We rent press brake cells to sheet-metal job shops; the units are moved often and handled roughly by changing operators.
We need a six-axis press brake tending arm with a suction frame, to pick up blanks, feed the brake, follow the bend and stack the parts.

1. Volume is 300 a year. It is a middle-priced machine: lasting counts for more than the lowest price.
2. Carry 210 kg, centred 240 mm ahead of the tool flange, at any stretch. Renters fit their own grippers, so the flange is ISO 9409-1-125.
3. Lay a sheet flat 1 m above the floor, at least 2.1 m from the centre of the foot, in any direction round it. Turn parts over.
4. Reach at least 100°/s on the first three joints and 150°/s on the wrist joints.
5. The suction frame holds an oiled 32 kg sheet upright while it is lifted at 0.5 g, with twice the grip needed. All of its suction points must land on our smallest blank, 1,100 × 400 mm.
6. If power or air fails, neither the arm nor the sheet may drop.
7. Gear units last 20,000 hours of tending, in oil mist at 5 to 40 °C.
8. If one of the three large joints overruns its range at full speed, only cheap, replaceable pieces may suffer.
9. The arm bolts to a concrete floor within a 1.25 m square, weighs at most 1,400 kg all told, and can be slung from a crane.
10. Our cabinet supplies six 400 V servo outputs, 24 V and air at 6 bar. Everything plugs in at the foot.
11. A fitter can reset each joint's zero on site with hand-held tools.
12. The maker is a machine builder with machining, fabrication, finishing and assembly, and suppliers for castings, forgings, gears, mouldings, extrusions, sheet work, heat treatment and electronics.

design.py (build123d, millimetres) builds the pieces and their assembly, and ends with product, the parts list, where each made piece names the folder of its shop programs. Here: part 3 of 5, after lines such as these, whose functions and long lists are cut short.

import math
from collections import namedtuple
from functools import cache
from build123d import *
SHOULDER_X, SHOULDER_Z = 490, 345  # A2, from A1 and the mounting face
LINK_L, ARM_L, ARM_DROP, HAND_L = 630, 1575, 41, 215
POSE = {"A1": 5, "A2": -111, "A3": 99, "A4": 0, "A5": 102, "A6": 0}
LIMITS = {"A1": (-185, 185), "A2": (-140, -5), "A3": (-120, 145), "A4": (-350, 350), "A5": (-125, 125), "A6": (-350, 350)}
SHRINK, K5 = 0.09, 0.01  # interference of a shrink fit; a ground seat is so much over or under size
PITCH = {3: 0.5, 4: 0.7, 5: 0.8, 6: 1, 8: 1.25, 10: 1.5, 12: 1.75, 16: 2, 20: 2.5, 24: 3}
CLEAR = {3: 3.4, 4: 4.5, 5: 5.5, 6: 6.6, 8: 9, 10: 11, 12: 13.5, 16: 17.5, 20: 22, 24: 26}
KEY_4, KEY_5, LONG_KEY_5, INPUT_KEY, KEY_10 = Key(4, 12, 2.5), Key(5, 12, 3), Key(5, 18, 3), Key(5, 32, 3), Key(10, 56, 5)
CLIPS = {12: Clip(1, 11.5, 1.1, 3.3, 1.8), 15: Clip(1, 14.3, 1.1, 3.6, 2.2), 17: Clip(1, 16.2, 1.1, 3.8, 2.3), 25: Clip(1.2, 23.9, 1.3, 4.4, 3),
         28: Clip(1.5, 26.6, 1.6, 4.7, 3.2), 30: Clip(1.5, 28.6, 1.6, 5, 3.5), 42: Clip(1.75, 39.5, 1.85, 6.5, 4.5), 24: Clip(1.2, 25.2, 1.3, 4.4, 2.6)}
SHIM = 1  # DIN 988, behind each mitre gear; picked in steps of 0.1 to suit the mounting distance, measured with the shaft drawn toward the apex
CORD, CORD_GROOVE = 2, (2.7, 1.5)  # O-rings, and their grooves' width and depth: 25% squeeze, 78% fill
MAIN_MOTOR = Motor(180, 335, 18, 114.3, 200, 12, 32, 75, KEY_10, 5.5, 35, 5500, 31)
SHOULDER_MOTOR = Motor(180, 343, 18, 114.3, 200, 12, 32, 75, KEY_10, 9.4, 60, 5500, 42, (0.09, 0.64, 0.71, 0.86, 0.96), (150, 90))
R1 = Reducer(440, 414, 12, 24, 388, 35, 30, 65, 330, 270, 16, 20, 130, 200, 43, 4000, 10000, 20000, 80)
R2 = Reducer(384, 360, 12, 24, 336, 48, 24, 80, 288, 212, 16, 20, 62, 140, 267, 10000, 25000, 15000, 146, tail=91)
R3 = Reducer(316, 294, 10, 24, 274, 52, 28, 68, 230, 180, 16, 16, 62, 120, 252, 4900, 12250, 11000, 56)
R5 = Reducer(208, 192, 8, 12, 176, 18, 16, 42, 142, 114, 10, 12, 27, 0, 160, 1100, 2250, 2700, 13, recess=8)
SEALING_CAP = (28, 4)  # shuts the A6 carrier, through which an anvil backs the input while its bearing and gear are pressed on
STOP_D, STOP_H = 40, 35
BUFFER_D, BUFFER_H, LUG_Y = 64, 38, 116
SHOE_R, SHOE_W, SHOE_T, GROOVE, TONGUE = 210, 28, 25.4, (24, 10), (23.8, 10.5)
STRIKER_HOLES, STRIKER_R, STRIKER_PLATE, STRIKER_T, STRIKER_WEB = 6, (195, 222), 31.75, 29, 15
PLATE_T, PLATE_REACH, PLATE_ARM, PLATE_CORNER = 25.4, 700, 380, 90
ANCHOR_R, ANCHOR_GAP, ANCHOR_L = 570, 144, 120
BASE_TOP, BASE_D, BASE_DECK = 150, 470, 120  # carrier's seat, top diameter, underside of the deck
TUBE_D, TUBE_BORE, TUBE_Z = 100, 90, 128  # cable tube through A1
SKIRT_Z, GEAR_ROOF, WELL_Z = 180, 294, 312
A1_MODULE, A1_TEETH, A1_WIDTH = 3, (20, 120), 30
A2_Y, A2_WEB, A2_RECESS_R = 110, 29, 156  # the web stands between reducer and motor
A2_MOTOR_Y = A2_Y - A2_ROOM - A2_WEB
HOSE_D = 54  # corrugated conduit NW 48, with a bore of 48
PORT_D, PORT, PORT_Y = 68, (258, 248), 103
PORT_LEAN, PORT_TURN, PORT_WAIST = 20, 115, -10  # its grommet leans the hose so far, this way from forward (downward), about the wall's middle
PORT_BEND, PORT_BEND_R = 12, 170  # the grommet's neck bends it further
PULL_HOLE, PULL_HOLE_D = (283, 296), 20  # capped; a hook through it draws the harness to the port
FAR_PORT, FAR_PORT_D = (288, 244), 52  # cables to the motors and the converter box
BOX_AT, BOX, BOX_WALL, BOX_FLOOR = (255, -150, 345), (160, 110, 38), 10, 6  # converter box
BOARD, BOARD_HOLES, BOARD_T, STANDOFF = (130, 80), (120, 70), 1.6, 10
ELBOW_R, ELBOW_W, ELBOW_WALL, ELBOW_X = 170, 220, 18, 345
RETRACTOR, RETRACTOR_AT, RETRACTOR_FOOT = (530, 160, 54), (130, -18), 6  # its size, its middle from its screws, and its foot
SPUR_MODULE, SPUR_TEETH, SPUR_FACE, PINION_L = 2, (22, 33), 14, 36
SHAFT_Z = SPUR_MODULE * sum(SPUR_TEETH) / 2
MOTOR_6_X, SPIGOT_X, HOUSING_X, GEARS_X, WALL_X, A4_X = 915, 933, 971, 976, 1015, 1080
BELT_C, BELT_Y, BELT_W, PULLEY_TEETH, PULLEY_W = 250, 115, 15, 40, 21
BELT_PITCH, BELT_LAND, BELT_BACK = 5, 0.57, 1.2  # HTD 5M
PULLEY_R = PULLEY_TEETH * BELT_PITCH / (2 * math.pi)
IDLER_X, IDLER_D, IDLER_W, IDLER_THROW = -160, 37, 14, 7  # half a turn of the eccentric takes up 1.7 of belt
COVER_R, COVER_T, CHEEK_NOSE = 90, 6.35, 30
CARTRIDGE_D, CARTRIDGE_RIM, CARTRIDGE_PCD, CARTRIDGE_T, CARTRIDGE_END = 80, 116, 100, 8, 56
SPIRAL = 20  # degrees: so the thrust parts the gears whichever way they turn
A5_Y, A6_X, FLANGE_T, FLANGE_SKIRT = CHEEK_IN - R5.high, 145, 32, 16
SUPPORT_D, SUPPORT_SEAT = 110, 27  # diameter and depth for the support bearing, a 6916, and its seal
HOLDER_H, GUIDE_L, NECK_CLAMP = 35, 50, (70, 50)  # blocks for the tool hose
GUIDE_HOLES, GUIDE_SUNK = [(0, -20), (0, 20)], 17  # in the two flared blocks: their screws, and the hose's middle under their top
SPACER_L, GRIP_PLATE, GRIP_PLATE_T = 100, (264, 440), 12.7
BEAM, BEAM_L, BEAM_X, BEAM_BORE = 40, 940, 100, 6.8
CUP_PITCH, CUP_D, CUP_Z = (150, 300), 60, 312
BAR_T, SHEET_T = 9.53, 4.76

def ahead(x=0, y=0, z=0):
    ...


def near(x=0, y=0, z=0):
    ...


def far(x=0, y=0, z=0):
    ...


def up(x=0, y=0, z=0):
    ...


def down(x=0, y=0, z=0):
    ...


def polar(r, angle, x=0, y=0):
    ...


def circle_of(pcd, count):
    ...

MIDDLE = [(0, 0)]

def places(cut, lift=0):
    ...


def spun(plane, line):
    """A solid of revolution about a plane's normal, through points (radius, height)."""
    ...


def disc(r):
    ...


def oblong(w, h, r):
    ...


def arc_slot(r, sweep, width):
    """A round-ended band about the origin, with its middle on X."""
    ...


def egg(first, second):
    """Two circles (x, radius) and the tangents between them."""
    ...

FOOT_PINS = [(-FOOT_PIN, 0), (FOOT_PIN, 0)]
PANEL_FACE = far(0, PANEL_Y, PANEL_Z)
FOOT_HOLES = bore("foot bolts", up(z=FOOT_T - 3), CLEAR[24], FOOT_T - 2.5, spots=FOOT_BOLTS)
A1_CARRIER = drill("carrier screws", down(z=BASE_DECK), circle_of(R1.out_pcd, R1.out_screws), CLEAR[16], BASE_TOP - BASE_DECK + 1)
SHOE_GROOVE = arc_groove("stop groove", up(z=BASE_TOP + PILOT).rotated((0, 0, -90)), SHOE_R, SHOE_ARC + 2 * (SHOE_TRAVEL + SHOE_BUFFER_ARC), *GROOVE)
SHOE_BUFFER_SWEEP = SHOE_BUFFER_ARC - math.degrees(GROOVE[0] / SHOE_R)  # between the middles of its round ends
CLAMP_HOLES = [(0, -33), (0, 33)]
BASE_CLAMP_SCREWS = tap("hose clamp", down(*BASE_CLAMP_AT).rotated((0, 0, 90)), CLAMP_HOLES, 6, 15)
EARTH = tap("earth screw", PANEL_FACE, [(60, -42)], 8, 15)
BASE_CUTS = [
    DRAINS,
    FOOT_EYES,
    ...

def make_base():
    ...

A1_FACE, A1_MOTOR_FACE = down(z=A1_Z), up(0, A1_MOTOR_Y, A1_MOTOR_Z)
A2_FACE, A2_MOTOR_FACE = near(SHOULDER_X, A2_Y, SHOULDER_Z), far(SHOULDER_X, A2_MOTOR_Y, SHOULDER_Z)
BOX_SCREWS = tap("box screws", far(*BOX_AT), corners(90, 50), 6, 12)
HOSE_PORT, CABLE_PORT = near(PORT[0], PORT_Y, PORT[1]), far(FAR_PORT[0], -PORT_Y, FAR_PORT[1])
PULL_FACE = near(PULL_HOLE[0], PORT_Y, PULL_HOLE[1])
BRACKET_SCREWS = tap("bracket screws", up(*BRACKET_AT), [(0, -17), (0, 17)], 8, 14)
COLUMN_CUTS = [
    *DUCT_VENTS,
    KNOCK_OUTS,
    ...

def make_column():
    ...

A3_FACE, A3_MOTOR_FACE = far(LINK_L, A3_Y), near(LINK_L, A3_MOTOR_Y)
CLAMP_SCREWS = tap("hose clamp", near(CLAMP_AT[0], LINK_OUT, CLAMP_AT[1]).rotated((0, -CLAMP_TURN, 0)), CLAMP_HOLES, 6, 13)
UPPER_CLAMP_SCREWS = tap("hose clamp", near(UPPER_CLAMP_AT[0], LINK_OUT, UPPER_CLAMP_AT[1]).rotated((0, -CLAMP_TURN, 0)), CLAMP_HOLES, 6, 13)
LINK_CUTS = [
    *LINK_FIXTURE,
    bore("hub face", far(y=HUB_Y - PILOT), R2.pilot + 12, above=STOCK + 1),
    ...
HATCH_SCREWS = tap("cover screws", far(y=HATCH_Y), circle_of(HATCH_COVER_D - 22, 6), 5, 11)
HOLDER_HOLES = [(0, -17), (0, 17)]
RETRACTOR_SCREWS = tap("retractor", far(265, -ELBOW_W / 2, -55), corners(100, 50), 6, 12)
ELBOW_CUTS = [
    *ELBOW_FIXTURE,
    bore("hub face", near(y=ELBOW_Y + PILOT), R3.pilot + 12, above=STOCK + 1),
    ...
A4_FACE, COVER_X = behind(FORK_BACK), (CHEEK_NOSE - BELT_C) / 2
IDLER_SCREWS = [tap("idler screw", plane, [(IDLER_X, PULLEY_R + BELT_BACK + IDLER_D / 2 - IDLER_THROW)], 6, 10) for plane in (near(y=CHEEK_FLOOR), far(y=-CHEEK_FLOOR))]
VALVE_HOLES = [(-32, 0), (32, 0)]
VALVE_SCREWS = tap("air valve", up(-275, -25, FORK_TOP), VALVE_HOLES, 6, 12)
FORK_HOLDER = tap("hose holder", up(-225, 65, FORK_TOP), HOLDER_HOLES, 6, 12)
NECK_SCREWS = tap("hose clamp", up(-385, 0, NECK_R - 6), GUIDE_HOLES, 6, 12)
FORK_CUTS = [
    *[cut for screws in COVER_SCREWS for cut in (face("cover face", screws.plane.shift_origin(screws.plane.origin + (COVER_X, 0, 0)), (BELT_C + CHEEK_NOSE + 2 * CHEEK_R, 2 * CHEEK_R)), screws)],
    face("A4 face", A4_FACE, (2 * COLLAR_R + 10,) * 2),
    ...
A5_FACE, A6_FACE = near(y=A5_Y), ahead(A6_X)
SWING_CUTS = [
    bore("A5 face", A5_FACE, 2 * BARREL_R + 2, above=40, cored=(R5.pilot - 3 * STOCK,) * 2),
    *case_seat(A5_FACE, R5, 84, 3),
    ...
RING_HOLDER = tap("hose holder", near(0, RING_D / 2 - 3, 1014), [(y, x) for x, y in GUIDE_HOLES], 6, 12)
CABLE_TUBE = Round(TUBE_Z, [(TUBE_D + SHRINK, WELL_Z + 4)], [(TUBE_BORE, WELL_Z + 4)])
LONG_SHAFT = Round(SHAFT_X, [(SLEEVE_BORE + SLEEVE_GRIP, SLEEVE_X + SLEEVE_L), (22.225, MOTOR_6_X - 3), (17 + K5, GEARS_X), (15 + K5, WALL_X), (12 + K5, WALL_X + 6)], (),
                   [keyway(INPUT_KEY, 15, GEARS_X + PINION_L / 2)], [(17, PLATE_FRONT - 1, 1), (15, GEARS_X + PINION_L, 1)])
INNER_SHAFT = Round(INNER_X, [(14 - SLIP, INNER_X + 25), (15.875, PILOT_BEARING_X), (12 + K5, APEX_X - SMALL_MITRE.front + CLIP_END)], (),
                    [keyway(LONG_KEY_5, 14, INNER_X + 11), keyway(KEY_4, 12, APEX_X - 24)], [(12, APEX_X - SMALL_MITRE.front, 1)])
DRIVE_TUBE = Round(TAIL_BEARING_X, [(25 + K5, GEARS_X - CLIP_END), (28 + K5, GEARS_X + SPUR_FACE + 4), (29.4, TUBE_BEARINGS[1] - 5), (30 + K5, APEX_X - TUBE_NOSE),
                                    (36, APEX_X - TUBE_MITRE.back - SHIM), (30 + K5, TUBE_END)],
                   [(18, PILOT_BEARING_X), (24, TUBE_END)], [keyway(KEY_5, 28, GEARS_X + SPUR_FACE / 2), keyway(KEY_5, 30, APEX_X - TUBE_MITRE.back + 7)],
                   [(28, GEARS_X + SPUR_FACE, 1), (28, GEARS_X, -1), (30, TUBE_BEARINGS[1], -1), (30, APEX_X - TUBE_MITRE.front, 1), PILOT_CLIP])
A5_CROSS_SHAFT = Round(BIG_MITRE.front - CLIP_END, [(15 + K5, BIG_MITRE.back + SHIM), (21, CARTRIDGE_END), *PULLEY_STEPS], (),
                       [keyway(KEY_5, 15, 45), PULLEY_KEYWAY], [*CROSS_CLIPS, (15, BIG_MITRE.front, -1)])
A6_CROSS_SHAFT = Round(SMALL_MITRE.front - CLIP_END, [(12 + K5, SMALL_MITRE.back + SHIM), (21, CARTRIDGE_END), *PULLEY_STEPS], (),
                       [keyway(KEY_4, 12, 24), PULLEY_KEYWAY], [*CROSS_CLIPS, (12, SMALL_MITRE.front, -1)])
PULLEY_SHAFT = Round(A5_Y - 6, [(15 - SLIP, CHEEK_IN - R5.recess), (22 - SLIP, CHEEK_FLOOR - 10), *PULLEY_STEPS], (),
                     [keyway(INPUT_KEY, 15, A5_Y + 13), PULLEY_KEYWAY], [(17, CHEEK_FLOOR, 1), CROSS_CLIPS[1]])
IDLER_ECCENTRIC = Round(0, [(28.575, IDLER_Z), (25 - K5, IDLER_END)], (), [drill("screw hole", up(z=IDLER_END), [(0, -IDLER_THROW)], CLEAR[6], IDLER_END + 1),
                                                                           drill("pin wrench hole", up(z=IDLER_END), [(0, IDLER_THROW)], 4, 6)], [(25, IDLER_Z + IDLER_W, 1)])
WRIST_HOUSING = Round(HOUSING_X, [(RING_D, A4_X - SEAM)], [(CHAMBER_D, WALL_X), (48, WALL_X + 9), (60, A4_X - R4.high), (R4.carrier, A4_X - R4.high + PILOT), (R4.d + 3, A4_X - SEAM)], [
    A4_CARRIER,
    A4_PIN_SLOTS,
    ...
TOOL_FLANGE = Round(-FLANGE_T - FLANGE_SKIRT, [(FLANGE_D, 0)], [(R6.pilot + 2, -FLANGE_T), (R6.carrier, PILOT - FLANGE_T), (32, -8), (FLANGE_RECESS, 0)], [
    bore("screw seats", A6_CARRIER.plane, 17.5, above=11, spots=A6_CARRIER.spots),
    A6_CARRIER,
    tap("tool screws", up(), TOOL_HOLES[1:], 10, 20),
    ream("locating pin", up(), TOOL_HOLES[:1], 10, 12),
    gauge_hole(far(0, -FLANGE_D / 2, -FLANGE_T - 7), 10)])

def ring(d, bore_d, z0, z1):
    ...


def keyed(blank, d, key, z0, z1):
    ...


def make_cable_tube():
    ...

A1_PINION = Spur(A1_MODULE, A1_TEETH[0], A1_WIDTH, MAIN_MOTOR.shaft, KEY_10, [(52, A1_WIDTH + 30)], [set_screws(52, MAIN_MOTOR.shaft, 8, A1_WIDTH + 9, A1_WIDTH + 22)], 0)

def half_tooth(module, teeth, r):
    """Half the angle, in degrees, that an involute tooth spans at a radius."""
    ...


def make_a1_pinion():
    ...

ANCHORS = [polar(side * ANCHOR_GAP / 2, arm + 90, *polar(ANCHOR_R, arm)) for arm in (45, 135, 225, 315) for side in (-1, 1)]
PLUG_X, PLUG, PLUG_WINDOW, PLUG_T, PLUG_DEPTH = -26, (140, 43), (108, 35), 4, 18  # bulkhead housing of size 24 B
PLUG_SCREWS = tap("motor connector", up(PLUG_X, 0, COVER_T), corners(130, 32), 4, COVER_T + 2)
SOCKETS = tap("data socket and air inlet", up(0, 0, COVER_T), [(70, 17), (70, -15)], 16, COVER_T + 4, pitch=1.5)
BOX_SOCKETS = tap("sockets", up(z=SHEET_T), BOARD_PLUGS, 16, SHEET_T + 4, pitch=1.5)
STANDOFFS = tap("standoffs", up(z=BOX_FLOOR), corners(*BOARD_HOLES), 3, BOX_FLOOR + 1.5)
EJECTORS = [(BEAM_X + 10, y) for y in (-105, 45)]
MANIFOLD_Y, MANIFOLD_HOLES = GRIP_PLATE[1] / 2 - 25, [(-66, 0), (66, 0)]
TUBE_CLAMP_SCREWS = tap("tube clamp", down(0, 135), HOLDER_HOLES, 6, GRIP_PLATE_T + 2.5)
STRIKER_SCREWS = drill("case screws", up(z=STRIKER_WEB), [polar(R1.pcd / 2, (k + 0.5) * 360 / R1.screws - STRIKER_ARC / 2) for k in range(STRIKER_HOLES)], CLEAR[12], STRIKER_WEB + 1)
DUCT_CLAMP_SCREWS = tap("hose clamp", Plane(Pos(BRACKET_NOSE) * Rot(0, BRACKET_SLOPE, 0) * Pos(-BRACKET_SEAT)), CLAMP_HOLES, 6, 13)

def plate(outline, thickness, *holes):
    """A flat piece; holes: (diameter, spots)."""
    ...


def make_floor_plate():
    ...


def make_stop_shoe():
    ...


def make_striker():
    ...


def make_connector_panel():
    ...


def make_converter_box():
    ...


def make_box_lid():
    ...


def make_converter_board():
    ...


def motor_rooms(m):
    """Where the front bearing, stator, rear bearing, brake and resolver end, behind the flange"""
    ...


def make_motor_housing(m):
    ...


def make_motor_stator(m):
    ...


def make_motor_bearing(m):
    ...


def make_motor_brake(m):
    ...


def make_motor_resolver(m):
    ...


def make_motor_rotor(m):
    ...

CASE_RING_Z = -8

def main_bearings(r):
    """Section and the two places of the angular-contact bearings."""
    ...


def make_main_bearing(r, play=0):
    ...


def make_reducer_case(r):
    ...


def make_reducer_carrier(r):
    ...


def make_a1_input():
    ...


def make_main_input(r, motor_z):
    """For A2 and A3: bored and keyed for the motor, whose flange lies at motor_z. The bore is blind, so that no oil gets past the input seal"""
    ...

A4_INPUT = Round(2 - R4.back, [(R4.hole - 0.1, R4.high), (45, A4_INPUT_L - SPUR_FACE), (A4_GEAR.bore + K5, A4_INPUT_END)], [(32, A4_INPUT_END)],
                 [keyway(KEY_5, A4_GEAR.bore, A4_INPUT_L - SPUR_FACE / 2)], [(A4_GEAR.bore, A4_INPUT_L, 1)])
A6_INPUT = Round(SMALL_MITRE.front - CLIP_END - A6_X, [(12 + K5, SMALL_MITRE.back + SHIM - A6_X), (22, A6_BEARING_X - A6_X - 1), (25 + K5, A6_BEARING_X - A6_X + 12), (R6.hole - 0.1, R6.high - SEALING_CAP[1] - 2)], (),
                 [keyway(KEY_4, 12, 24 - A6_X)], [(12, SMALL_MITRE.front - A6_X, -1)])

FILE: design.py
# ================================================================ bought: mitre gears, belts, bearings, seals
def make_mitre_gear(gear, bore_d, key, hand, turn=0):
    """The apex is the origin. The middle of a tooth stands a quarter pitch from the keyway, so that a right hand (1) and a left hand (-1) mesh."""
    m, cone, seat_r = gear.module, gear.module * gear.teeth / math.sqrt(2), (bore_d - K5) / 2

    def on_spiral(z, height, angle):
        r = z * (cone + height) / (cone - height)
        twist = math.sqrt(2) * math.tan(math.radians(SPIRAL)) * math.log(math.hypot(r, z) / (cone - gear.face / 2))
        return *polar(r, angle + hand * math.degrees(twist)), z

    def on_cone(along, height):
        return (along + height * along / cone) / math.sqrt(2), (along - height * along / cone) / math.sqrt(2)

    heel, toe, pitch = on_cone(cone, -3 * m), on_cone(cone - gear.face, -1.6 * m), 360 / gear.teeth
    flank = [(h * m, pitch / 2 - math.sqrt(2) * half_tooth(m, gear.teeth * math.sqrt(2), cone + h * m)) for h in (-1.25, -0.55, 0.2, 1.1)]
    gap = [(h, -half) for h, half in flank[::-1]] + flank
    with BuildPart() as wheel:
        add(spun(up(), [(seat_r, gear.front), (toe[0] - 1, gear.front), toe, on_cone(cone - gear.face, m), on_cone(cone, m), heel,
                        (gear.hub / 2, heel[1]), (gear.hub / 2, gear.back), (seat_r, gear.back)]))
        sections = [Wire.make_polygon([on_spiral(share * cone, *spot) for spot in gap]) for share in (0.38, 0.52, 0.66, 0.8)]
        with PolarLocations(0, gear.teeth, turn - pitch / 4):
            add(Solid.make_loft(sections), mode=Mode.SUBTRACT)
    return keyed(wheel.part, bore_d, key, gear.front, gear.back)


BELT_TOOTH = [(-1.5, 0), (-0.7, 1.9), (0.7, 1.9), (1.5, 0)]  # straight flanks


def make_pulley(flanged):
    """Each belt has one flanged pulley, and a plain one over which it slides on."""
    rim = (PULLEY_W - BELT_W) / 2 - 1
    with BuildPart() as pulley:
        with BuildSketch():
            Polygon(*[polar(PULLEY_R - BELT_LAND - 1.1 * depth, math.degrees(((k + 0.5) * BELT_PITCH + 1.1 * u) / PULLEY_R)) for k in range(PULLEY_TEETH) for u, depth in BELT_TOOTH], align=None)
            Circle((15 - K5) / 2, mode=Mode.SUBTRACT)
        extrude(amount=PULLEY_W)
        for z in (0, PULLEY_W - rim) if flanged else ():
            add(ring(70, 50, z, z + rim))
    return keyed(pulley.part, 15, KEY_5, 0, PULLEY_W)


def make_belt():
    def along(s, r):
        """A point of the loop's first half: the upper run, then round the far pulley."""
        return (s - BELT_C / 2, r) if s < BELT_C else polar(r, 90 - math.degrees((s - BELT_C) / PULLEY_R), BELT_C / 2)

    half = [along((k + 0.5) * BELT_PITCH + u, PULLEY_R - BELT_LAND - depth) for k in range(BELT_C // BELT_PITCH + PULLEY_TEETH // 2) for u, depth in BELT_TOOTH]
    with BuildPart() as belt:
        with BuildSketch():
            SlotCenterToCenter(BELT_C, 2 * (PULLEY_R + BELT_BACK))
            Polygon(*(half + [(-x, -y) for x, y in half])[::-1], align=None, mode=Mode.SUBTRACT)
        extrude(amount=BELT_W / 2, both=True)
    return belt.part


BEARINGS = {6805: (25, IDLER_D, IDLER_W), 6003: (17, 35, 10), 6005: (25, 47, 12), 6006: (30, 55, 13), 6901: (12, 24, 6), 6903: (17, 30, 7), 6905: (25, 42, 9), 6916: (CARTRIDGE_D, SUPPORT_D, 16)}


def raceway(r, width):
    return [(r, 0.3 * width), (r - 0.5, 0.3 * width + 0.2), (r - 0.5, 0.7 * width - 0.2), (r, 0.7 * width)]


def make_inner_ring(number):
    d, outside, width = BEARINGS[number]
    race = d / 2 + 0.16 * (outside - d)
    return spun(up(), [(d / 2, 0), (race, 0), *raceway(race, width), (race, width), (d / 2, width)])


def make_outer_ring(number):
    d, outside, width = BEARINGS[number]
    race, shield = d / 2 + 0.16 * (outside - d) + 0.02, outside / 2 - 0.15 * (outside - d)
    return spun(up(), [(race, 0.3), (shield, 0.3), (shield, 0), (outside / 2, 0), (outside / 2, width), (shield, width), (shield, width - 0.3), (race, width - 0.3),
                       *raceway(race, width)[::-1]])


def make_shaft_seal(d, outside, width):
    r, rim = d / 2, outside / 2
    return spun(up(), [(r + 1.5, 0), (rim, 0), (rim, width), (rim - 1.5, width), (rim - 1.5, 2), (r + 2.5, 2), (r + 2.5, width - 0.5), (r + 1.5, width - 0.5), (r, width - 2), (r, width - 3)])


def make_sealing_cap():
    rim, width = SEALING_CAP[0] / 2, SEALING_CAP[1]
    return spun(up(), [(0, -1.5), (rim - 1.5, -1.5), (rim - 1.5, -width), (rim - 0.3, -width), (rim, 1 - width), (rim, 0), (0, 0)])


def make_o_ring(d):
    with BuildPart() as o_ring:
        Torus((d + CORD) / 2, CORD / 2)
    return o_ring.part


def make_circlip(d):
    clip = CLIPS[d]
    inner = clip.groove / 2
    with BuildPart() as circlip:
        with BuildSketch():
            with Locations((0, 0.2 * clip.back)):
                Circle(inner + 0.8 * clip.back)
            Rectangle(2.8 * clip.lug, inner + clip.lug + 1, align=(Align.CENTER, Align.MAX))
            Circle(inner + clip.lug, mode=Mode.INTERSECT)
            Circle(inner, mode=Mode.SUBTRACT)
            Rectangle(0.9 * clip.lug, d, align=(Align.CENTER, Align.MAX), mode=Mode.SUBTRACT)
            with Locations(*[polar(inner + clip.lug / 2, -90 + side * math.degrees(0.95 * clip.lug / (inner + clip.lug / 2))) for side in (-1, 1)]):
                Circle(0.22 * clip.lug, mode=Mode.SUBTRACT)
        extrude(amount=clip.t)
    return circlip.part


def make_bore_circlip(d):
    clip = CLIPS[d]
    outer = clip.groove / 2
    with BuildPart() as circlip:
        with BuildSketch():
            Circle(outer)
            with Locations((0, -0.2 * clip.back)):
                Circle(outer - 0.8 * clip.back, mode=Mode.SUBTRACT)
            with PolarLocations(outer - clip.lug / 2 - 0.1, 2, -120, 120):
                Circle(clip.lug / 2 - 0.1)
                Circle(0.22 * clip.lug, mode=Mode.SUBTRACT)
            Rectangle(1.8 * clip.lug, d, align=(Align.CENTER, Align.MAX), mode=Mode.SUBTRACT)
        extrude(amount=clip.t)
    return circlip.part


def make_key(key):
    with BuildPart() as bar:
        with BuildSketch(up(z=-key.sunk)):
            SlotOverall(key.length, key.w, rotation=90)
        extrude(amount=min(key.w, 8))
    return bar.part


# ================================================================ bought: fasteners and fittings
CAP_HEADS = {3: (5.5, 2.5), 4: (7, 3), 5: (8.5, 4), 6: (10, 5), 8: (13, 6), 10: (16, 8), 12: (18, 10), 16: (24, 14)}  # ISO 4762: head, socket
BUTTON_HEADS = {5: (9.5, 3), 6: (10.5, 4)}  # ISO 7380
CLAMP_H, VALVE_H, EJECTOR_H, MANIFOLD_H, CUP_VALVE_H, FLARE_R = 33, 45, 65, 26, 20, 36
POWER_D = (15, 21, 21, 11, 11, 11)  # the motors' cables
TOOL_HOSE_D, TOOL_CABLE_D = 21, 6  # the conduit's bore of 17 takes the air tube and the tool cable side by side
AIR_D, AIR_BORE, FITTING_H, TEE_H, LUG_T = 10, 7.5, 24, 16, 1.7
SIGNAL_D, EARTH_D = 6, 5  # resolver and data cables; earth leads
A1_LINES = (*POWER_D, AIR_D, TOOL_CABLE_D, SIGNAL_D, EARTH_D, EARTH_D, EARTH_D)  # all that cross A1
AIR_LINE, TOOL_LINE, DATA_LINE, *EARTH_LINES = range(len(POWER_D), len(A1_LINES))
STAR_BORES = ((4, 17.5), (-15, -2.5), (15, 0), (10.5, -17), (-13, 15), (-7.5, -18.5), (1, -9.5), (16, 15.5), (-5, 9), (2.5, -23), (1.5, 6), (-0.5, -0.5))  # one for each
STAR_SQUEEZE = 0.6
VALVE_PORTS = [up(15, 0, VALVE_H), near(-12, 28, HOLDER_H - 14)]  # pressure, work
EJECTOR_PORTS = [ahead(17, 0, 48), ahead(17, 0, 14)]  # pressure, vacuum
MANIFOLD_PORTS = [far(0, -12, MANIFOLD_H / 2), *[up(22 * k, 0, MANIFOLD_H) for k in range(-2, 3)]]
BAR_Z = SPACER_L + GRIP_PLATE_T + BEAM
STEM_L, STEM_TOP, G14 = CUP_Z - 30 - CUP_VALVE_H - BAR_Z - BAR_T, -45, (13.157, 1.337)


def hexagon(plane, flats, height):
    with BuildPart() as prism:
        with BuildSketch(plane):
            RegularPolygon(flats / 2, 6, major_radius=False)
        extrude(amount=height)
    return prism.part


def shank(m, length):
    return [(0, -length), (m / 2 - 0.6, -length), (m / 2, 0.6 - length), (m / 2, 0)]


def socketed(line, flats, depth):
    with BuildPart() as screw:
        add(spun(up(), line))
        add(hexagon(down(z=line[-1][1]), flats, depth), mode=Mode.SUBTRACT)
    return screw.part


def make_cap_screw(m, length):
    head, socket = CAP_HEADS[m]
    return socketed([*shank(m, length), (head / 2, 0), (head / 2, 0.9 * m), (0.44 * head, m), (0, m)], socket, 0.55 * m)


def make_button_screw(m, length):
    head, socket = BUTTON_HEADS[m]
    return socketed([*shank(m, length), (head / 2, 0), (head / 2, 0.08 * m), (0.45 * head, 0.22 * m), (0.55 * socket + 0.3, 0.55 * m), (0, 0.55 * m)], socket, 0.32 * m)


def make_set_screw(m, length):
    return socketed([*shank(m, length), (0, 0)], m / 2, 0.39 * length)


def make_oil_plug():
    return socketed([*shank(16, 10), (0, 0)], 8, 5)


def make_hexagon_bolt(m, length):
    with BuildPart() as bolt:
        add(spun(up(), [*shank(m, length), (0, 0)]))
        add(hexagon(up(), 1.5 * m, 0.625 * m))
    return bolt.part


def make_nut(m, height):
    with BuildPart() as nut:
        add(hexagon(up(), 1.5 * m, height))
        Hole(m / 2)
    return nut.part


def make_dowel(d, length):
    return spun(up(), [(0, 0), (0.4 * d, 0), (d / 2, d / 10), (d / 2, length - d / 10), (0.4 * d, length), (0, length)])


def make_buffer():
    """A cap, stretched 2.5% over the pin that takes the blow."""
    r, inner = BUFFER_D / 2, STOP_D / 2 - 0.5
    return spun(up(), [(inner, 0), (r, 0), (r, BUFFER_H - 2), (r - 2, BUFFER_H), (6, BUFFER_H), (6, STOP_H), (inner, STOP_H)])


def make_shoe_buffer():
    """A strip, bent and squeezed into the end of the shoe's groove."""
    return plate(arc_slot(SHOE_R, SHOE_BUFFER_SWEEP, GROOVE[0] + 0.4), GROOVE[1])


def make_gauge_cartridge():
    """A guide bush for the zeroing probe, with its cap on."""
    with BuildPart() as gauge:
        add(spun(up(), [*shank(8, 9), (5.5, 0), (5.5, 6), (4.5, 7), (0, 7)]))
        add(hexagon(up(), 12, 3.5))
        extrude(disc(2.5), amount=-9, mode=Mode.SUBTRACT)
    return gauge.part


def make_fitting(m, flats, length, bore_d, stub=8):
    """A gland, socket or push-in fitting that screws into a panel or a port."""
    with BuildPart() as fitting:
        add(spun(up(), [*shank(m, stub), (flats / 2 - 1, 0), (flats / 2 - 1, 6), (flats / 2, 6), (flats / 2, length - 3), (m / 2, length), (0, length)]))
        add(hexagon(up(), flats, 3.5))
        Hole(bore_d / 2)
    return fitting.part


def make_tee():
    with BuildPart() as tee:
        add(spun(up(), [*shank(G14[0], 7), (6, 0), (6, TEE_H), (0, TEE_H)]))
        add(hexagon(up(), 17, 5.5))
        extrude(ahead(z=TEE_H) * disc(8.4), amount=FITTING_H, both=True)
        extrude(ahead(z=TEE_H) * disc(AIR_D / 2), amount=FITTING_H, both=True, mode=Mode.SUBTRACT)
        extrude(down(z=TEE_H) * disc(AIR_BORE / 2), amount=TEE_H + 7, mode=Mode.SUBTRACT)
    return tee.part


def make_motor_connector():
    with BuildPart() as housing:
        add(plate(oblong(*PLUG, 4), PLUG_T, (CLEAR[4], PLUG_SCREWS.spots)))
        extrude(oblong(PLUG[0] - 20, PLUG[1], 4), amount=29)
        extrude(oblong(PLUG_WINDOW[0] - 4, PLUG_WINDOW[1] - 4, 3), amount=-PLUG_DEPTH - COVER_T)
        extrude(up(z=14) * oblong(*PLUG_WINDOW, 2), amount=15, mode=Mode.SUBTRACT)
    return housing.part


def make_earth_lug():
    with BuildPart() as lug:
        add(plate(egg((0, 5), (11, 2.5)), LUG_T, (6.4, MIDDLE)))
        extrude(ahead(10, 0, 3) * disc(2.75), amount=8)
    return lug.part


def make_standoff():
    with BuildPart() as post:
        add(hexagon(up(), 5.5, STANDOFF))
        add(spun(up(), [*shank(3, 5), (0, 0)]))
        extrude(down(z=STANDOFF) * disc(1.5), amount=7, mode=Mode.SUBTRACT)
    return post.part


def make_grommet(d, bore_d, height):
    r = d / 2
    return spun(up(), [(bore_d / 2, -20), (r, -20), (r, 0), (r + 5, 0), (r + 5, 6), (r, height), (bore_d / 2, height)])


PORT_AXIS = up(z=PORT_WAIST).rotated((0, PORT_LEAN, 0)).offset(4)  # where the grommet's neck begins
PORT_MOUTH = PORT_AXIS.location * Pos(PORT_BEND_R) * Rot(0, PORT_BEND, 0) * Pos(-PORT_BEND_R)


def make_angled_grommet():
    r, bend = PORT_D / 2, Axis(PORT_AXIS.from_local_coords((PORT_BEND_R, 0)), PORT_AXIS.y_dir)
    with BuildPart() as angled:
        add(spun(up(), [(0, -20), (r, -20), (r, 0), (r + 5, 0), (r + 5, 6), (0, 6)]))
        revolve(PORT_AXIS * disc(HOSE_D / 2 + 3), bend, PORT_BEND)
        extrude(down() * (disc(PORT_D) - disc(r)), amount=20, mode=Mode.SUBTRACT)
        extrude(PORT_AXIS * disc(HOSE_D / 2), amount=-40, mode=Mode.SUBTRACT)
        revolve(PORT_AXIS * disc(HOSE_D / 2), bend, 2 * PORT_BEND, mode=Mode.SUBTRACT)
    return angled.part


def make_hole_cap():
    r = PULL_HOLE_D / 2
    return spun(up(), [*shank(PULL_HOLE_D, 10), (r + 2.5, 0), (r + 2.5, 4), (r, 6), (0, 6)])


def make_edge_bush():
    r = TUBE_BORE / 2
    return spun(up(), [(r - 3, -28), (r, -28), (r, 0), (r + 5, 0), (r + 5, 4), (r, 4), (r - 3, 1)])


def make_clamp_half():
    with BuildPart() as half:
        add(plate(oblong(30, 86, 4), CLAMP_H, (CLEAR[6], CLAMP_HOLES)))
        extrude(ahead(z=CLAMP_H) * disc(HOSE_D / 2), amount=15, both=True, mode=Mode.SUBTRACT)
    return half.part


def make_cable_star():
    """A rubber insert through which a hose clamp grips each line; the slits that let the lines in are drawn shut"""
    return plate(disc((HOSE_D + STAR_SQUEEZE) / 2), 30, *[(d, [spot]) for d, spot in zip(A1_LINES, STAR_BORES)])


def make_hose_holder():
    with BuildPart() as holder:
        add(plate(oblong(24, 48, 5), HOLDER_H, (CLEAR[6], HOLDER_HOLES)))
        extrude(ahead(z=HOLDER_H - 14) * disc((AIR_D + TOOL_CABLE_D) / 2), amount=12, both=True, mode=Mode.SUBTRACT)
    return holder.part


def make_fairlead(length, height, bore_d):
    """A block whose bore flares to both sides at its +X end, where the hose turns off round the wrist."""
    end, r = length - 12, bore_d / 2
    with BuildPart() as block:
        add(plate(Pos(end - length / 2, 0) * oblong(length, 2 * (FLARE_R + r) + 8, 3), height, (CLEAR[6], GUIDE_HOLES)))
        chamfer(block.faces().sort_by(Axis.Z)[-1].outer_wire().edges(), 2)
        extrude(ahead(z=height - GUIDE_SUNK) * disc(r), amount=length, both=True, mode=Mode.SUBTRACT)
        with BuildSketch(up(end - FLARE_R, 0, height - GUIDE_SUNK)):
            Rectangle(FLARE_R, 2 * (FLARE_R + r), align=(Align.MIN, Align.CENTER))
            with GridLocations(0, 2 * (FLARE_R + r) + 1, 1, 2):
                Circle(FLARE_R - 0.5, mode=Mode.SUBTRACT)
        extrude(amount=r + 1, both=True, mode=Mode.SUBTRACT)
    return block.part


def retractor_way():
    """The hose's loop in the retractor, from the rear mouth to the front one; a sprung slide draws the rear bend back."""
    half, r, rise = RETRACTOR[0] / 2, 3 * TOOL_HOSE_D, TOOL_HOSE_D + 2
    bend, low = half - r - TOOL_HOSE_D / 2 - 5, RETRACTOR_FOOT + (RETRACTOR[2] - rise) / 2
    loop = [(-half, r, 1), (bend - 25, r, 1), (bend, r, 1), (bend + r, 0, 0.8), (bend, -r, 0.6), (bend - 25, -r, 0.6),
            (25 - bend, -r, 0.2), (-bend, -r, 0.2), (-bend - r, 0, 0), (-bend, r, 0), (25 - bend, r, 0), (half, r, 0)]
    return [(RETRACTOR_AT[0] + x, RETRACTOR_AT[1] + y, low + layer * rise) for x, y, layer in loop]


def make_retractor():
    """Its case; slide and spring are left out"""
    (length, width, height), way = RETRACTOR, retractor_way()
    with BuildPart() as case:
        extrude(oblong(130, 80, 8), amount=RETRACTOR_FOOT)
        extrude(up(*RETRACTOR_AT, RETRACTOR_FOOT) * oblong(length, width, 3), amount=height)
        extrude(up(*RETRACTOR_AT, RETRACTOR_FOOT + 2) * oblong(length - 4, width - 4, 1), amount=height - 4, mode=Mode.SUBTRACT)
        for mouth in (way[0], way[-1]):
            extrude(ahead(*mouth) * disc(TOOL_HOSE_D / 2 + 1), amount=3, both=True, mode=Mode.SUBTRACT)
        with Locations(*[(x, y, RETRACTOR_FOOT + height) for x, y in RETRACTOR_SCREWS.spots]):
            CounterBoreHole(CLEAR[6] / 2, 7, 3)
    return case.part


def make_end_cap():
    with BuildPart() as cap:
        extrude(oblong(BEAM, BEAM, 2), amount=4)
        chamfer(cap.faces().sort_by(Axis.Z)[-1].edges(), 1)
        add(spun(up(), [*shank(BEAM_BORE + 0.4, 10), (0, 0)]))
    return cap.part


def make_air_valve():
    with BuildPart() as valve:
        add(plate(oblong(80, 56, 5), VALVE_H, (CLEAR[6], VALVE_HOLES)))
        extrude(far(0, -28, VALVE_H / 2) * oblong(36, 30, 4), amount=18)
        for mouth in VALVE_PORTS:
            extrude(mouth * disc(G14[0] / 2), amount=-10, mode=Mode.SUBTRACT)
    return valve.part


def make_ejector():
    with BuildPart() as ejector:
        add(plate(oblong(34, 130, 5), EJECTOR_H, (CLEAR[6], [(0, -50), (0, 50)])))
        extrude(up(z=EJECTOR_H) * oblong(26, 60, 4), amount=14)
        for mouth in EJECTOR_PORTS:
            extrude(mouth * disc(G14[0] / 2), amount=-10, mode=Mode.SUBTRACT)
    return ejector.part


def make_manifold():
    with BuildPart() as manifold:
        add(plate(oblong(146, 24, 4), MANIFOLD_H, (CLEAR[5], MANIFOLD_HOLES)))
        extrude(ahead(z=MANIFOLD_H / 2) * disc(6), amount=52, both=True, mode=Mode.SUBTRACT)
        for mouth in MANIFOLD_PORTS:
            extrude(mouth * disc(AIR_D / 2), amount=-11, mode=Mode.SUBTRACT)
    return manifold.part


def make_slot_nut():
    with BuildPart() as nut:
        Box(13.5, 22, 6.4, align=(Align.CENTER, Align.CENTER, Align.MIN))
        chamfer(nut.faces().sort_by(Axis.Z)[-1].edges().filter_by(Axis.Y), 2.4)
        Box(7.8, 22, 2.4)
        Hole(4)
    return nut.part


def make_spring_stem():
    """Z points to the cup, from the collar's seat."""
    with BuildPart() as stem:
        add(spun(up(), [(2.5, STEM_TOP), (5, STEM_TOP), (5, -25), (8, -25), (8, 0), (7.5, 6), (7.5, STEM_L - 18), (10, STEM_L - 18), (10, STEM_L),
                        (G14[0] / 2, STEM_L), (G14[0] / 2, STEM_L - 13), (2.5, STEM_L - 13)]))
        add(make_nut(16, 6))
        add(ring(16, 10, 0, 6))
    return stem.part


def make_cup_valve():
    with BuildPart() as valve:
        add(spun(up(), [*shank(G14[0], 10), (0, 0)]))
        add(hexagon(up(), 17, CUP_VALVE_H))
        with Locations((0, 0, CUP_VALVE_H)):
            CounterBoreHole(2.5, G14[0] / 2, 13)
    return valve.part


def make_suction_cup():
    r = CUP_D / 2
    return spun(up(), [(2.5, -10), (G14[0] / 2, -10), (G14[0] / 2, 0), (14, 0), (16, 12), (r - 4, 20), (r, 30), (r - 2, 30), (r - 8, 23), (2.5, 19)])


def spin(angle):
    return Rot(0, 0, angle)


def into(plane):
    """A face's place, turned to look into the metal."""
    return plane.location * Rot(180, 0, 0)


BASE = Pos(0, 0, PLATE_T) * spin(180 - POSE["A1"])
COLUMN = BASE * spin(POSE["A1"])
LINK = COLUMN * Pos(SHOULDER_X, 0, SHOULDER_Z) * Rot(0, POSE["A2"], 0)
ELBOW = LINK * Pos(LINK_L, 0, 0) * Rot(0, POSE["A3"], 0)
ARM = ELBOW * Pos(0, 0, -ARM_DROP)
FORK = ARM * Pos(ARM_L, 0, 0) * Rot(POSE["A4"], 0, 0)
HAND = FORK * Rot(0, POSE["A5"], 0)
TOOL = HAND * Pos(HAND_L, 0, 0) * Rot(0, 90, 0) * spin(POSE["A6"])
FLIP = Rot(180, 0, 0)

# Reducers and motors
AT_R1, AT_R2, AT_R3 = COLUMN * A1_FACE.location, COLUMN * A2_FACE.location, LINK * A3_FACE.location
AT_R4, AT_R5, AT_R6 = FORK * A4_FACE.location, HAND * A5_FACE.location, HAND * A6_FACE.location
AT_M1, AT_M2, AT_M3 = COLUMN * into(A1_MOTOR_FACE), COLUMN * into(A2_MOTOR_FACE), LINK * into(A3_MOTOR_FACE)
AT_M4, AT_M5, AT_M6 = [ARM * ahead(x, 0, z).location for x, z in ((ELBOW_X, SHAFT_Z), (ELBOW_X, -SHAFT_Z), (MOTOR_6_X, 0))]
MOTOR_2, MOTOR_3 = AT_M2 * spin(90), AT_M3 * spin(90)  # turned for their plugs
AT_PINION = AT_M1 * Pos(0, 0, MAIN_MOTOR.reach) * FLIP

# Shaft lines, Z along each; turned so that the teeth mesh
CENTRE_LINE, GEAR_TURN = ARM * ahead().location, 90 / SPUR_TEETH[1]
GEAR_LINE = CENTRE_LINE * spin(GEAR_TURN)
LINE_4, LINE_5 = CENTRE_LINE * Pos(0, SHAFT_Z), CENTRE_LINE * Pos(0, -SHAFT_Z) * spin(180 / SPUR_TEETH[0])
CROSS_5, CROSS_6, PIVOT_5, PIVOT_6 = FORK * near(-BELT_C).location, FORK * far(-BELT_C).location, FORK * near().location, FORK * far().location
LINE_6 = HAND * ahead().location * spin(-POSE["A5"])
LINE_A4 = GEAR_LINE * Pos(0, 0, A4_X) * FLIP
PULLEY_LINES = [("A5 cross", CROSS_5), ("A6 cross", CROSS_6), ("A6 pivot", PIVOT_6), ("A5 input", PIVOT_5)]
IDLERS = [FORK * places(screw)[0] * Pos(0, IDLER_THROW) for screw in IDLER_SCREWS]
AT_BOX, AT_PANEL = COLUMN * far(*BOX_AT).location, BASE * PANEL_FACE.location
AT_BRACKET = COLUMN * BRACKET_SCREWS.plane.location
CLAMPS = [LINK * CLAMP_SCREWS.plane.location, LINK * UPPER_CLAMP_SCREWS.plane.location, BASE * BASE_CLAMP_SCREWS.plane.location, AT_BRACKET * DUCT_CLAMP_SCREWS.plane.location]
AT_PORT = COLUMN * HOSE_PORT.location * spin(PORT_TURN)
CLAMP_BODIES = ("link arm", "link arm", "base", "column")
STARS = [clamp * ahead(-15, 0, CLAMP_H).location * spin(turn) for clamp, turn in zip(CLAMPS[2:], (-90, 0))]  # in the clamps of base and column
HOLDERS = [CENTRE_LINE * RING_HOLDER.plane.location * spin(-90), FORK * FORK_HOLDER.plane.location, TOOL * Pos(0, 0, SPACER_L) * TUBE_CLAMP_SCREWS.plane.location]
HOLDER_BODIES = ("arm", "fork", "flange")
AT_NECK_CLAMP, AT_RETRACTOR = FORK * NECK_SCREWS.plane.location * spin(180), ELBOW * RETRACTOR_SCREWS.plane.location
AT_STRIKER, AT_SHOE = AT_R1 * Pos(0, 0, R1.flange) * spin(-90), BASE * SHOE_GROOVE.plane.offset(-GROOVE[1]).location
AT_HATCH, AT_VALVE = ELBOW * HATCH_SCREWS.plane.location, FORK * VALVE_SCREWS.plane.location
AT_EJECTORS = [TOOL * Pos(x, y, SPACER_L) * FLIP for x, y in EJECTORS]
AT_MANIFOLDS = [TOOL * spin(turn) * Pos(0, MANIFOLD_Y, SPACER_L) * FLIP for turn in (180, 0)]
AT_TEE = AT_EJECTORS[1] * EJECTOR_PORTS[0].location

# ================================================================ the parts list
PIECES, BODIES, COPIES, PLACE = {}, {"base": []}, {}, {}
ORANGE, BLACK, GREY = "#d9682e paint", "#22252a paint", "#3c3e42 paint"
IRON, CAST_ALLOY, STEEL, GEAR_STEEL = "ductile iron", "aluminium A356", "steel C45", "case-hardening steel 16MnCr5"
ALLOY, SHEET_ALLOY, MILD_STEEL = "aluminium 6061-T6", "aluminium 5052-H32", "mild steel S235"
PIN_STEEL, WEAR_STEEL = "alloy steel 42CrMo4", "wear steel 450 HB"
STEEL_DENSITY = 0.00785

def put(name, shape, entry, *where):
    """Lists a piece and gives its copies; where: a body, then its places, and so on."""
    PIECES[name], COPIES[name] = entry if "bought" in entry else {"folder": name.lower().replace(" ", "_"), **entry}, []
    for body, spots in zip(where[::2], where[1::2]):
        for place in spots if isinstance(spots, list) else [spots]:
            copy = f"{name}-{len(COPIES[name]) + 1}"
            COPIES[name].append(copy)
            BODIES.setdefault(body, []).append(copy)
            PLACE[copy] = place
    return [PLACE[copy] * shape for copy in COPIES[name]]


def at(frame, cut, lift=0):
    return [frame * place for place in places(cut, lift)]


def along(frame, *heights):
    return [frame * Pos(0, 0, z) for z in heights]


def spread(frame, spots, z=0, turn=Location()):
    return [frame * Pos(x, y, z) * turn for x, y in spots]


def named_holes(name, lift=0):
    """Every hole of that name in the housings, body by body."""
    housings = [("base", BASE, BASE_CUTS), ("column", COLUMN, COLUMN_CUTS), ("link arm", LINK, LINK_CUTS), ("arm", ELBOW, ELBOW_CUTS), ("arm", CENTRE_LINE, WRIST_HOUSING.cuts),
                ("fork", FORK, FORK_CUTS), ("hand", HAND, SWING_CUTS), ("flange", TOOL, TOOL_FLANGE.cuts)]
    return [item for body, frame, cuts in housings for cut in cuts if cut.name == name for item in (body, at(frame, cut, lift))]


def made(material, finish):
    return {"material": material, "finish": finish}


def bought(name, finish, grams, material="steel", **more):
    return {"bought": name, "finish": finish, "material": material, "grams": round(grams, 1), **more}


def thread(male, d, pitch, z0, z1, x=0, y=0):
    return {"male": male, "d": d, "pitch": pitch, "from": [x, y, z0], "to": [x, y, z1]}


def cap_screw(m, length, finish="blackened steel"):
    return make_cap_screw(m, length), {"bought": f"ISO4762 M{m}x{length}", "finish": finish}


def button_screw(m, length):
    return make_button_screw(m, length), {"bought": f"ISO7380 M{m}x{length}", "finish": "blackened steel"}


def set_screw(m, length, finish="blackened steel"):
    return make_set_screw(m, length), {"bought": f"ISO4026 M{m}x{length}", "finish": finish}


def case_screws(frame, r):
    return spread(frame, circle_of(r.pcd, r.screws), r.flange)


def flange_screws(frames, m):
    return [place for frame in frames for place in spread(frame, circle_of(m.pcd, 4), -m.flange, FLIP)]


def motor_bearings(frames, m):
    front, stator, *_ = motor_rooms(m)
    return [place for frame in frames for place in along(frame, front, stator - m.shaft / 2)]


def motor(m, part):
    """One part of a bought servo motor, with its share of the motor's mass."""
    shape, finish, share = {"housing": (make_motor_housing, BLACK, 0.25), "stator": (make_motor_stator, "copper", 0.39), "rotor": (make_motor_rotor, "steel", 0.23),
                            "bearing": (make_motor_bearing, "steel", 0.005), "brake": (make_motor_brake, "blackened steel", 0.11), "resolver": (make_motor_resolver, "brass", 0.005)}[part]
    return shape(m), bought(f"AC servo motor 400 V {m.kw} kW, {m.torque} N m, wound for {m.rpm} rpm, frame {m.frame}, with shaft seal, 24 V holding brake, resolver and thermistor", finish, 1000 * m.kg * share)


def reducer(r, part, shape=None):
    """One part of a bought reducer, with its share of the reducer's mass."""
    make, finish, share = {"case": (make_reducer_case, ORANGE if r in (R2, R3, R5) else "blackened steel", 0.54 if r.tail else 0.3),
                           "carrier": (make_reducer_carrier, "steel", {R1: 0.46, R2: 0.4}.get(r, 0.6)),
                           "bearing": (make_main_bearing, "chrome", 0.03), "input": (None, "steel", 0.18 if r is R1 else 0.04)}[part]
    shape, name = shape or make(r), f"cycloidal reducer {r.ratio} to 1, {r.rated} N m at 15 rpm, {r.peak} N m peak, {r.d} across, with its output seal and main bearings for {r.tilt} N m of tilt"
    threads = [thread(False, r.out_screw, PITCH[r.out_screw], r.high, r.high - 2 * r.out_screw, x, y) for x, y in circle_of(r.out_pcd, r.out_screws) if part == "carrier"]
    return shape, bought(name, finish, min(1000 * r.kg * share, shape.volume * STEEL_DENSITY), threads=threads)


def bearing(number, part):
    shape = make_inner_ring(number) if part == "inner" else make_outer_ring(number)
    kinds = {6003: "-2RS", 6006: "-2RS", 6805: "-2Z, matched pair", 6905: ", open, C3", 6916: ", open"}
    if number in kinds:
        return shape, bought(f"ball bearing {number}{kinds[number]}", "steel", shape.volume * 0.0055)
    return shape, {"bought": f"BEARING {number}"}


def seal(d, outside, width):
    shape = make_shaft_seal(d, outside, width)
    return shape, bought(f"rotary shaft seal {d} x {outside} x {width}, type A, fkm", "black rubber", shape.volume * 0.003, "rubber FKM")


def o_ring(d):
    return make_o_ring(d), {"bought": f"ORING {d:g}x{CORD}"}


def case_ring(axis, r, body):
    return *o_ring(r.pilot - 2 * CORD_GROOVE[1]), body, along(PLACE[f"{axis} reducer case-1"], CASE_RING_Z)


def carrier_ring(axis, r, body):
    return *o_ring(r.o_ring), body, along(PLACE[f"{axis} reducer carrier-1"], r.high - CORD_GROOVE[1] + CORD / 2)


def circlips(size):
    """The circlips of one size, body by body."""
    shafts = [("A4 rotor", LINE_4, LONG_SHAFT), ("A5 rotor", LINE_5, LONG_SHAFT), ("A4 input", LINE_A4, A4_INPUT), ("A5 tube", GEAR_LINE, DRIVE_TUBE), ("A6 rotor", CENTRE_LINE, INNER_SHAFT),
              *[(*line, form) for line, form in zip(PULLEY_LINES, (A5_CROSS_SHAFT, A6_CROSS_SHAFT, A6_CROSS_SHAFT, PULLEY_SHAFT))],
              ("A6 input", LINE_6 * Pos(0, 0, A6_X), A6_INPUT), *[("fork", idler, IDLER_ECCENTRIC) for idler in IDLERS]]
    clip = CLIPS[size]
    shape, kind = (make_circlip(size), "shaft circlip DIN 471") if clip.groove < size else (make_bore_circlip(size), "bore circlip DIN 472")
    return (shape, bought(f"{kind} {size} x {clip.t}, groove {clip.groove} x {clip.slot}", "blackened steel", shape.volume * STEEL_DENSITY, "spring steel", flexible=True),
            *[item for body, frame, form in shafts for d, z, way in form.clips if d == size for item in (body, frame * Pos(0, 0, z) * Rot(90 - 90 * way, 0, 0))])


def grommet(d, bore_d, height):
    shape = make_grommet(d, bore_d, height)
    return shape, bought(f"split rubber grommet for a {d} mm hole, gripping {bore_d} mm", "grey rubber", shape.volume * 0.0013, "rubber NBR")


def ported(mouths):
    return [{"male": False, "d": G14[0], "pitch": G14[1], "from": list(mouth.origin), "to": list(mouth.offset(-10).origin)} for mouth in mouths]


def key(size):
    shape = make_key(size)
    return shape, bought(f"parallel key DIN 6885 A {size.w} x {size.w} x {size.length}", "steel", shape.volume * STEEL_DENSITY)


def mitre(gear, bore_d, size, hand, turn=0):
    shape = make_mitre_gear(gear, bore_d, size, 1 if hand == "right" else -1, turn)
    return shape, bought(f"spiral mitre bevel gear, {hand} hand, module {gear.module}, {gear.teeth} teeth, bore {bore_d}, case-hardened, teeth ground, for 25 m/s in oil", "steel", shape.volume * STEEL_DENSITY)


def shim(d, outside):
    shape = ring(outside, d + 0.1, 0, SHIM)
    return shape, bought(f"shim ring DIN 988 {d} x {outside} x {SHIM}", "steel", shape.volume * STEEL_DENSITY)


def pulley(flanged):
    shape = make_pulley(flanged)
    return shape, bought(f"steel timing pulley HTD 5M, 40 teeth, 15 mm belt, bore 15 with keyway, {'flanged' if flanged else 'without flanges'}", "steel", shape.volume * STEEL_DENSITY)


def buffer(finish):
    return make_buffer(), bought(f"polyurethane buffer cap {STOP_D - 1} x {BUFFER_D} x {BUFFER_H}, 90 Shore A", finish, 95, "TPU")


def point(frame, *xyz):
    return list((frame * Pos(*xyz)).position) if xyz else list(frame.position)


def heading(frame, way=(0, 0, 1)):
    return list((frame * Pos(*way)).position - frame.position)


def listed(*names):
    """Copies by name: a piece's name stands for all of its copies."""
    return [copy for name in names for copy in COPIES.get(name, [name])]


def step(names, frame=None, travel=60, way=(0, 0, 1)):
    """Puts copies in along a frame's Z, or along their own."""
    copies = listed(*names.split(", "))
    return {"put": copies, "from": heading(frame or PLACE[copies[0]], way), "travel": travel}


def group(name, first, *steps):
    return {"group": name, "steps": [{"put": listed(*first.split(", "))}, *steps]}


def reducer_parts(axis):
    return ", ".join(f"{axis} {part}" for part in ("reducer case", "reducer carrier", "main bearing", "reducer input"))


def motor_parts(size, k=1):
    return ", ".join([f"{size} motor {part}-{k}" for part in ("housing", "stator", "rotor", "brake", "resolver")] + [f"{size} motor bearing-{2 * k - j}" for j in (0, 1)])


def rings(name, k=1):
    return f"{name} inner ring-{k}, {name} outer ring-{k}"


def hinge(name, on, moves, frame, way=(0, 0, 1)):
    joint = {"name": name, "type": "hinge", "on": on, "moves": moves, "at": point(frame), "axis": heading(frame, way)}
    return {**joint, "range": [limit - POSE[name] for limit in LIMITS[name]]} if name in LIMITS else joint


def run(body, frame, *points):
    return [(body, Vector(point(frame, *xyz))) for xyz in points]


def coil(r, first, last, z0, z1):
    """Points of a helix about Z, between two angles."""
    count = round(abs(last - first) / 60)
    return [(*polar(r, first + (last - first) * k / count), z0 + (z1 - z0) * k / count) for k in range(count + 1)]


def cable(d, finish, points):
    """A cable through points, each heading from the one before to the one after."""
    ways = [((points[min(k + 1, len(points) - 1)][1] - p).normalized() if k < len(points) - 1 else Vector()) + ((p - points[k - 1][1]).normalized() if k else Vector()) for k, (_, p) in enumerate(points)]
    return {"d": d, "finish": finish, "through": [[body, list(p), list(way.normalized())] for (body, p), way in zip(points, ways)]}


BACK = (0, 0, -1)

if __name__ == "__main__":
    assembly = Compound(children=[
        *put("Floor plate", make_floor_plate(), made(MILD_STEEL, "#b9b7ad paint"), "base", along(BASE, -PLATE_T)),  # Floor plate
        *put("Anchor stud", spun(up(), [*shank(20, ANCHOR_L), (0, 0)]), {"bought": f"ROD M20x{ANCHOR_L}"}, "base", spread(BASE, ANCHORS, ANCHOR_L - PLATE_T)),  # Anchor stud
        *put("Anchor washer", ring(37, 21, 0, 3), {"bought": "ISO7089 M20"}, "base", spread(BASE, ANCHORS)),  # Anchor washer
        *put("Anchor nut", make_nut(20, 18), {"bought": "ISO4032 M20"}, "base", spread(BASE, ANCHORS, 3)),  # Anchor nut
        *put("Base", make_base(), made(IRON, GREY), "base", BASE),  # Base
        *put("Foot pin", make_dowel(16, 40), {"bought": "ISO2338 16x40"}, "base", spread(BASE, FOOT_PINS, -23)),  # Foot pin
        *put("Foot washer", ring(44, 25, 0, 4), {"bought": "ISO7089 M24", "finish": "blackened steel"}, "base", at(BASE, FOOT_HOLES)),  # Foot washer
        *put("Foot bolt", make_hexagon_bolt(24, 60), {"bought": "ISO4017 M24x60", "finish": "blackened steel"}, "base", at(BASE, FOOT_HOLES, 4)),  # Foot bolt
        *put("Cable tube", make_cable_tube(), made(STEEL, "steel"), "base", BASE),  # Cable tube
        *put("Edge bush", make_edge_bush(), bought("rubber grommet bush for a 90 mm bore", "black rubber", 38, "rubber NBR"),
             "base", [BASE * up(z=CABLE_TUBE.outside[-1][1]).location, BASE * down(z=BASE_DECK).location]),  # Edge bush
        *put("Connector panel", make_connector_panel(), made(SHEET_ALLOY, GREY), "base", AT_PANEL),  # Connector panel
        *put("Motor connector", make_motor_connector(), bought("heavy-duty connector, bulkhead housing 24 B with modular insert, 690 V 100 A", "aluminium", 420, "aluminium"), "base", AT_PANEL * PLUG_SCREWS.plane.location),  # Motor connector
        *put("Connector screw", *cap_screw(4, 10), "base", at(AT_PANEL, PLUG_SCREWS, PLUG_T)),  # Connector screw
        *put("Data socket", make_fitting(16, 20, 24, 8), bought("circular data socket M16, 12 pins, keyed", "chrome", 35, "brass", threads=[thread(True, 16, 1.5, 0, -8)]), "base", at(AT_PANEL, SOCKETS)[0]),  # Data socket
        *put("Air inlet", make_fitting(16, 20, 20, AIR_D, 22), bought("push-in bulkhead union M16 x 1.5 for 10 mm tube", "brass", 38, "brass", threads=[thread(True, 16, 1.5, 0, -22)]), "base", at(AT_PANEL, SOCKETS)[1]),  # Air inlet
        *put("Earth washer", ring(16, 8.4, 0, 1.6), {"bought": "ISO7089 M8"}, "base", at(BASE, EARTH, COVER_T)),  # Earth washer
        *put("Earth screw", *cap_screw(8, 20, "zinc steel"), "base", at(BASE, EARTH, COVER_T + 1.6)),  # Earth screw
        *put("Earth lug", make_earth_lug(), bought("tinned eye M6, crimped on a 6 mm2 earth lead", "tin", 2.1, "copper"), *named_holes("earth lug")),  # Earth lug
        *put("Lug screw", *cap_screw(6, 10, "zinc steel"), *named_holes("earth lug", LUG_T)),  # Lug screw

        *put("Column", make_column(), made(IRON, ORANGE), "column", COLUMN),  # Column
        *put("A1 reducer case", *reducer(R1, "case"), "column", AT_R1),  # A1 reducer case
        *put("A1 main bearing", *reducer(R1, "bearing"), "column", along(AT_R1, *main_bearings(R1)[1])),  # A1 main bearing
        *put("A1 reducer carrier", *reducer(R1, "carrier"), "base", BASE * A1_FACE.location),  # A1 reducer carrier
        *put("A1 reducer input", *reducer(R1, "input", make_a1_input()), "A1 gear", AT_R1 * spin(180 / A1_TEETH[1])),  # A1 reducer input
        *put("A1 case screw", *cap_screw(12, 50), "column", case_screws(AT_R1 * spin(-90), R1)[STRIKER_HOLES // 2:-STRIKER_HOLES // 2]),  # A1 case screw
        *put("Striker", make_striker(), made(WEAR_STEEL, "blackened steel"), "column", AT_STRIKER),  # Striker
        *put("Striker screw", *cap_screw(12, 65), "column", at(AT_STRIKER, STRIKER_SCREWS)),  # Striker screw
        *put("Stop shoe", make_stop_shoe(), made(SHEET_ALLOY, "black anodised aluminium"), "stop shoe", AT_SHOE),  # Stop shoe
        *put("Shoe buffer", make_shoe_buffer(), bought("polyurethane buffer strip 25 x 10 x 46, round ends, 90 Shore A", "black rubber", 12, "TPU"),
             "base", [AT_SHOE * spin(side * (SHOE_GROOVE.size[0] - SHOE_BUFFER_SWEEP) / 2) for side in (-1, 1)]),  # Shoe buffer
        *put("A1 carrier screw", *cap_screw(16, 55), "base", at(BASE, A1_CARRIER)),  # A1 carrier screw
        *put("A1 case ring", *case_ring("A1", R1, "column")),  # A1 case ring
        *put("A1 carrier ring", *carrier_ring("A1", R1, "base")),  # A1 carrier ring
        *put("Tube seal", *seal(TUBE_D, 120, 12), "column", COLUMN * down(z=WELL_Z - 2).location),  # Tube seal
        *put("A1 pinion", make_a1_pinion(), made(GEAR_STEEL, "steel"), "A1 rotor", AT_PINION),  # A1 pinion
        *put("Pinion set screw", *set_screw(8, 10), "A1 rotor", at(AT_PINION, A1_PINION.cuts[0])),  # Pinion set screw
        *put("Main motor housing", *motor(MAIN_MOTOR, "housing"), "column", AT_M1),  # Main motor housing
        *put("Main motor stator", *motor(MAIN_MOTOR, "stator"), "column", AT_M1),  # Main motor stator
        *put("Main motor bearing", *motor(MAIN_MOTOR, "bearing"), "column", motor_bearings([AT_M1], MAIN_MOTOR)),  # Main motor bearing
        *put("Main motor brake", *motor(MAIN_MOTOR, "brake"), "column", AT_M1),  # Main motor brake
        *put("Main motor resolver", *motor(MAIN_MOTOR, "resolver"), "column", AT_M1),  # Main motor resolver
        *put("Main motor rotor", *motor(MAIN_MOTOR, "rotor"), "A1 rotor", AT_M1),  # Main motor rotor
        *put("A1 motor screw", *cap_screw(12, 35), "column", flange_screws([AT_M1], MAIN_MOTOR)),  # A1 motor screw
        *put("Shoulder motor housing", *motor(SHOULDER_MOTOR, "housing"), "column", MOTOR_2),  # Shoulder motor housing
        *put("Shoulder motor stator", *motor(SHOULDER_MOTOR, "stator"), "column", MOTOR_2),  # Shoulder motor stator
        *put("Shoulder motor bearing", *motor(SHOULDER_MOTOR, "bearing"), "column", motor_bearings([MOTOR_2], SHOULDER_MOTOR)),  # Shoulder motor bearing
        *put("Shoulder motor brake", *motor(SHOULDER_MOTOR, "brake"), "column", MOTOR_2),  # Shoulder motor brake
        *put("Shoulder motor resolver", *motor(SHOULDER_MOTOR, "resolver"), "column", MOTOR_2),  # Shoulder motor resolver
        *put("Shoulder motor rotor", *motor(SHOULDER_MOTOR, "rotor"), "A2 rotor", AT_M2),  # Shoulder motor rotor
        *put("A2 motor screw", *cap_screw(12, 35), "column", flange_screws([AT_M2], SHOULDER_MOTOR)),  # A2 motor screw
        *put("Cable grommet", *grommet(FAR_PORT_D, 40, 10), "column", COLUMN * CABLE_PORT.location),  # Cable grommet
        *put("Hole cap", make_hole_cap(), bought("rubber blanking plug for a 20 mm hole", "black rubber", 7, "rubber NBR"), "column", COLUMN * PULL_FACE.location),  # Hole cap
        *put("Converter box", make_converter_box(), made(ALLOY, BLACK), "column", AT_BOX),  # Converter box
        *put("Box screw", *cap_screw(6, 16), "column", at(COLUMN, BOX_SCREWS, BOX_FLOOR)),  # Box screw
        *put("Standoff", make_standoff(), bought("hexagon standoff M3 x 10, male and female", "brass", 2, "brass", threads=[thread(True, 3, 0.5, 0, -5), thread(False, 3, 0.5, STANDOFF, STANDOFF - 7)]), "column", at(AT_BOX, STANDOFFS)),  # Standoff
        *put("Converter board", make_converter_board(), made("FR4", "green plastic"), "column", along(AT_BOX, BOX_FLOOR + STANDOFF)),  # Converter board
        *put("Board screw", *cap_screw(3, 6), "column", at(AT_BOX, STANDOFFS, STANDOFF + BOARD_T)),  # Board screw
        *put("Box lid", make_box_lid(), made(SHEET_ALLOY, BLACK), "column", along(AT_BOX, BOX[2])),  # Box lid
        *put("Box socket", make_fitting(16, 18, 16, 6.5), bought("panel socket, 8 pins, keyed, rear thread M16 x 1.5, with leads to a board plug", "chrome", 16, "brass", threads=[thread(True, 16, 1.5, 0, -8)]),
             "column", at(AT_BOX, BOX_SOCKETS, BOX[2])),  # Box socket

        *put("A2 reducer case", *reducer(R2, "case"), "column", AT_R2),  # A2 reducer case
        *put("A2 main bearing", *reducer(R2, "bearing"), "column", along(AT_R2, *main_bearings(R2)[1])),  # A2 main bearing
        *put("A2 reducer carrier", *reducer(R2, "carrier"), "link arm", LINK * near(y=A2_Y).location),  # A2 reducer carrier
        *put("A2 reducer input", *reducer(R2, "input", make_main_input(R2, A2_MOTOR_Y - A2_Y)), "A2 rotor", AT_R2),  # A2 reducer input
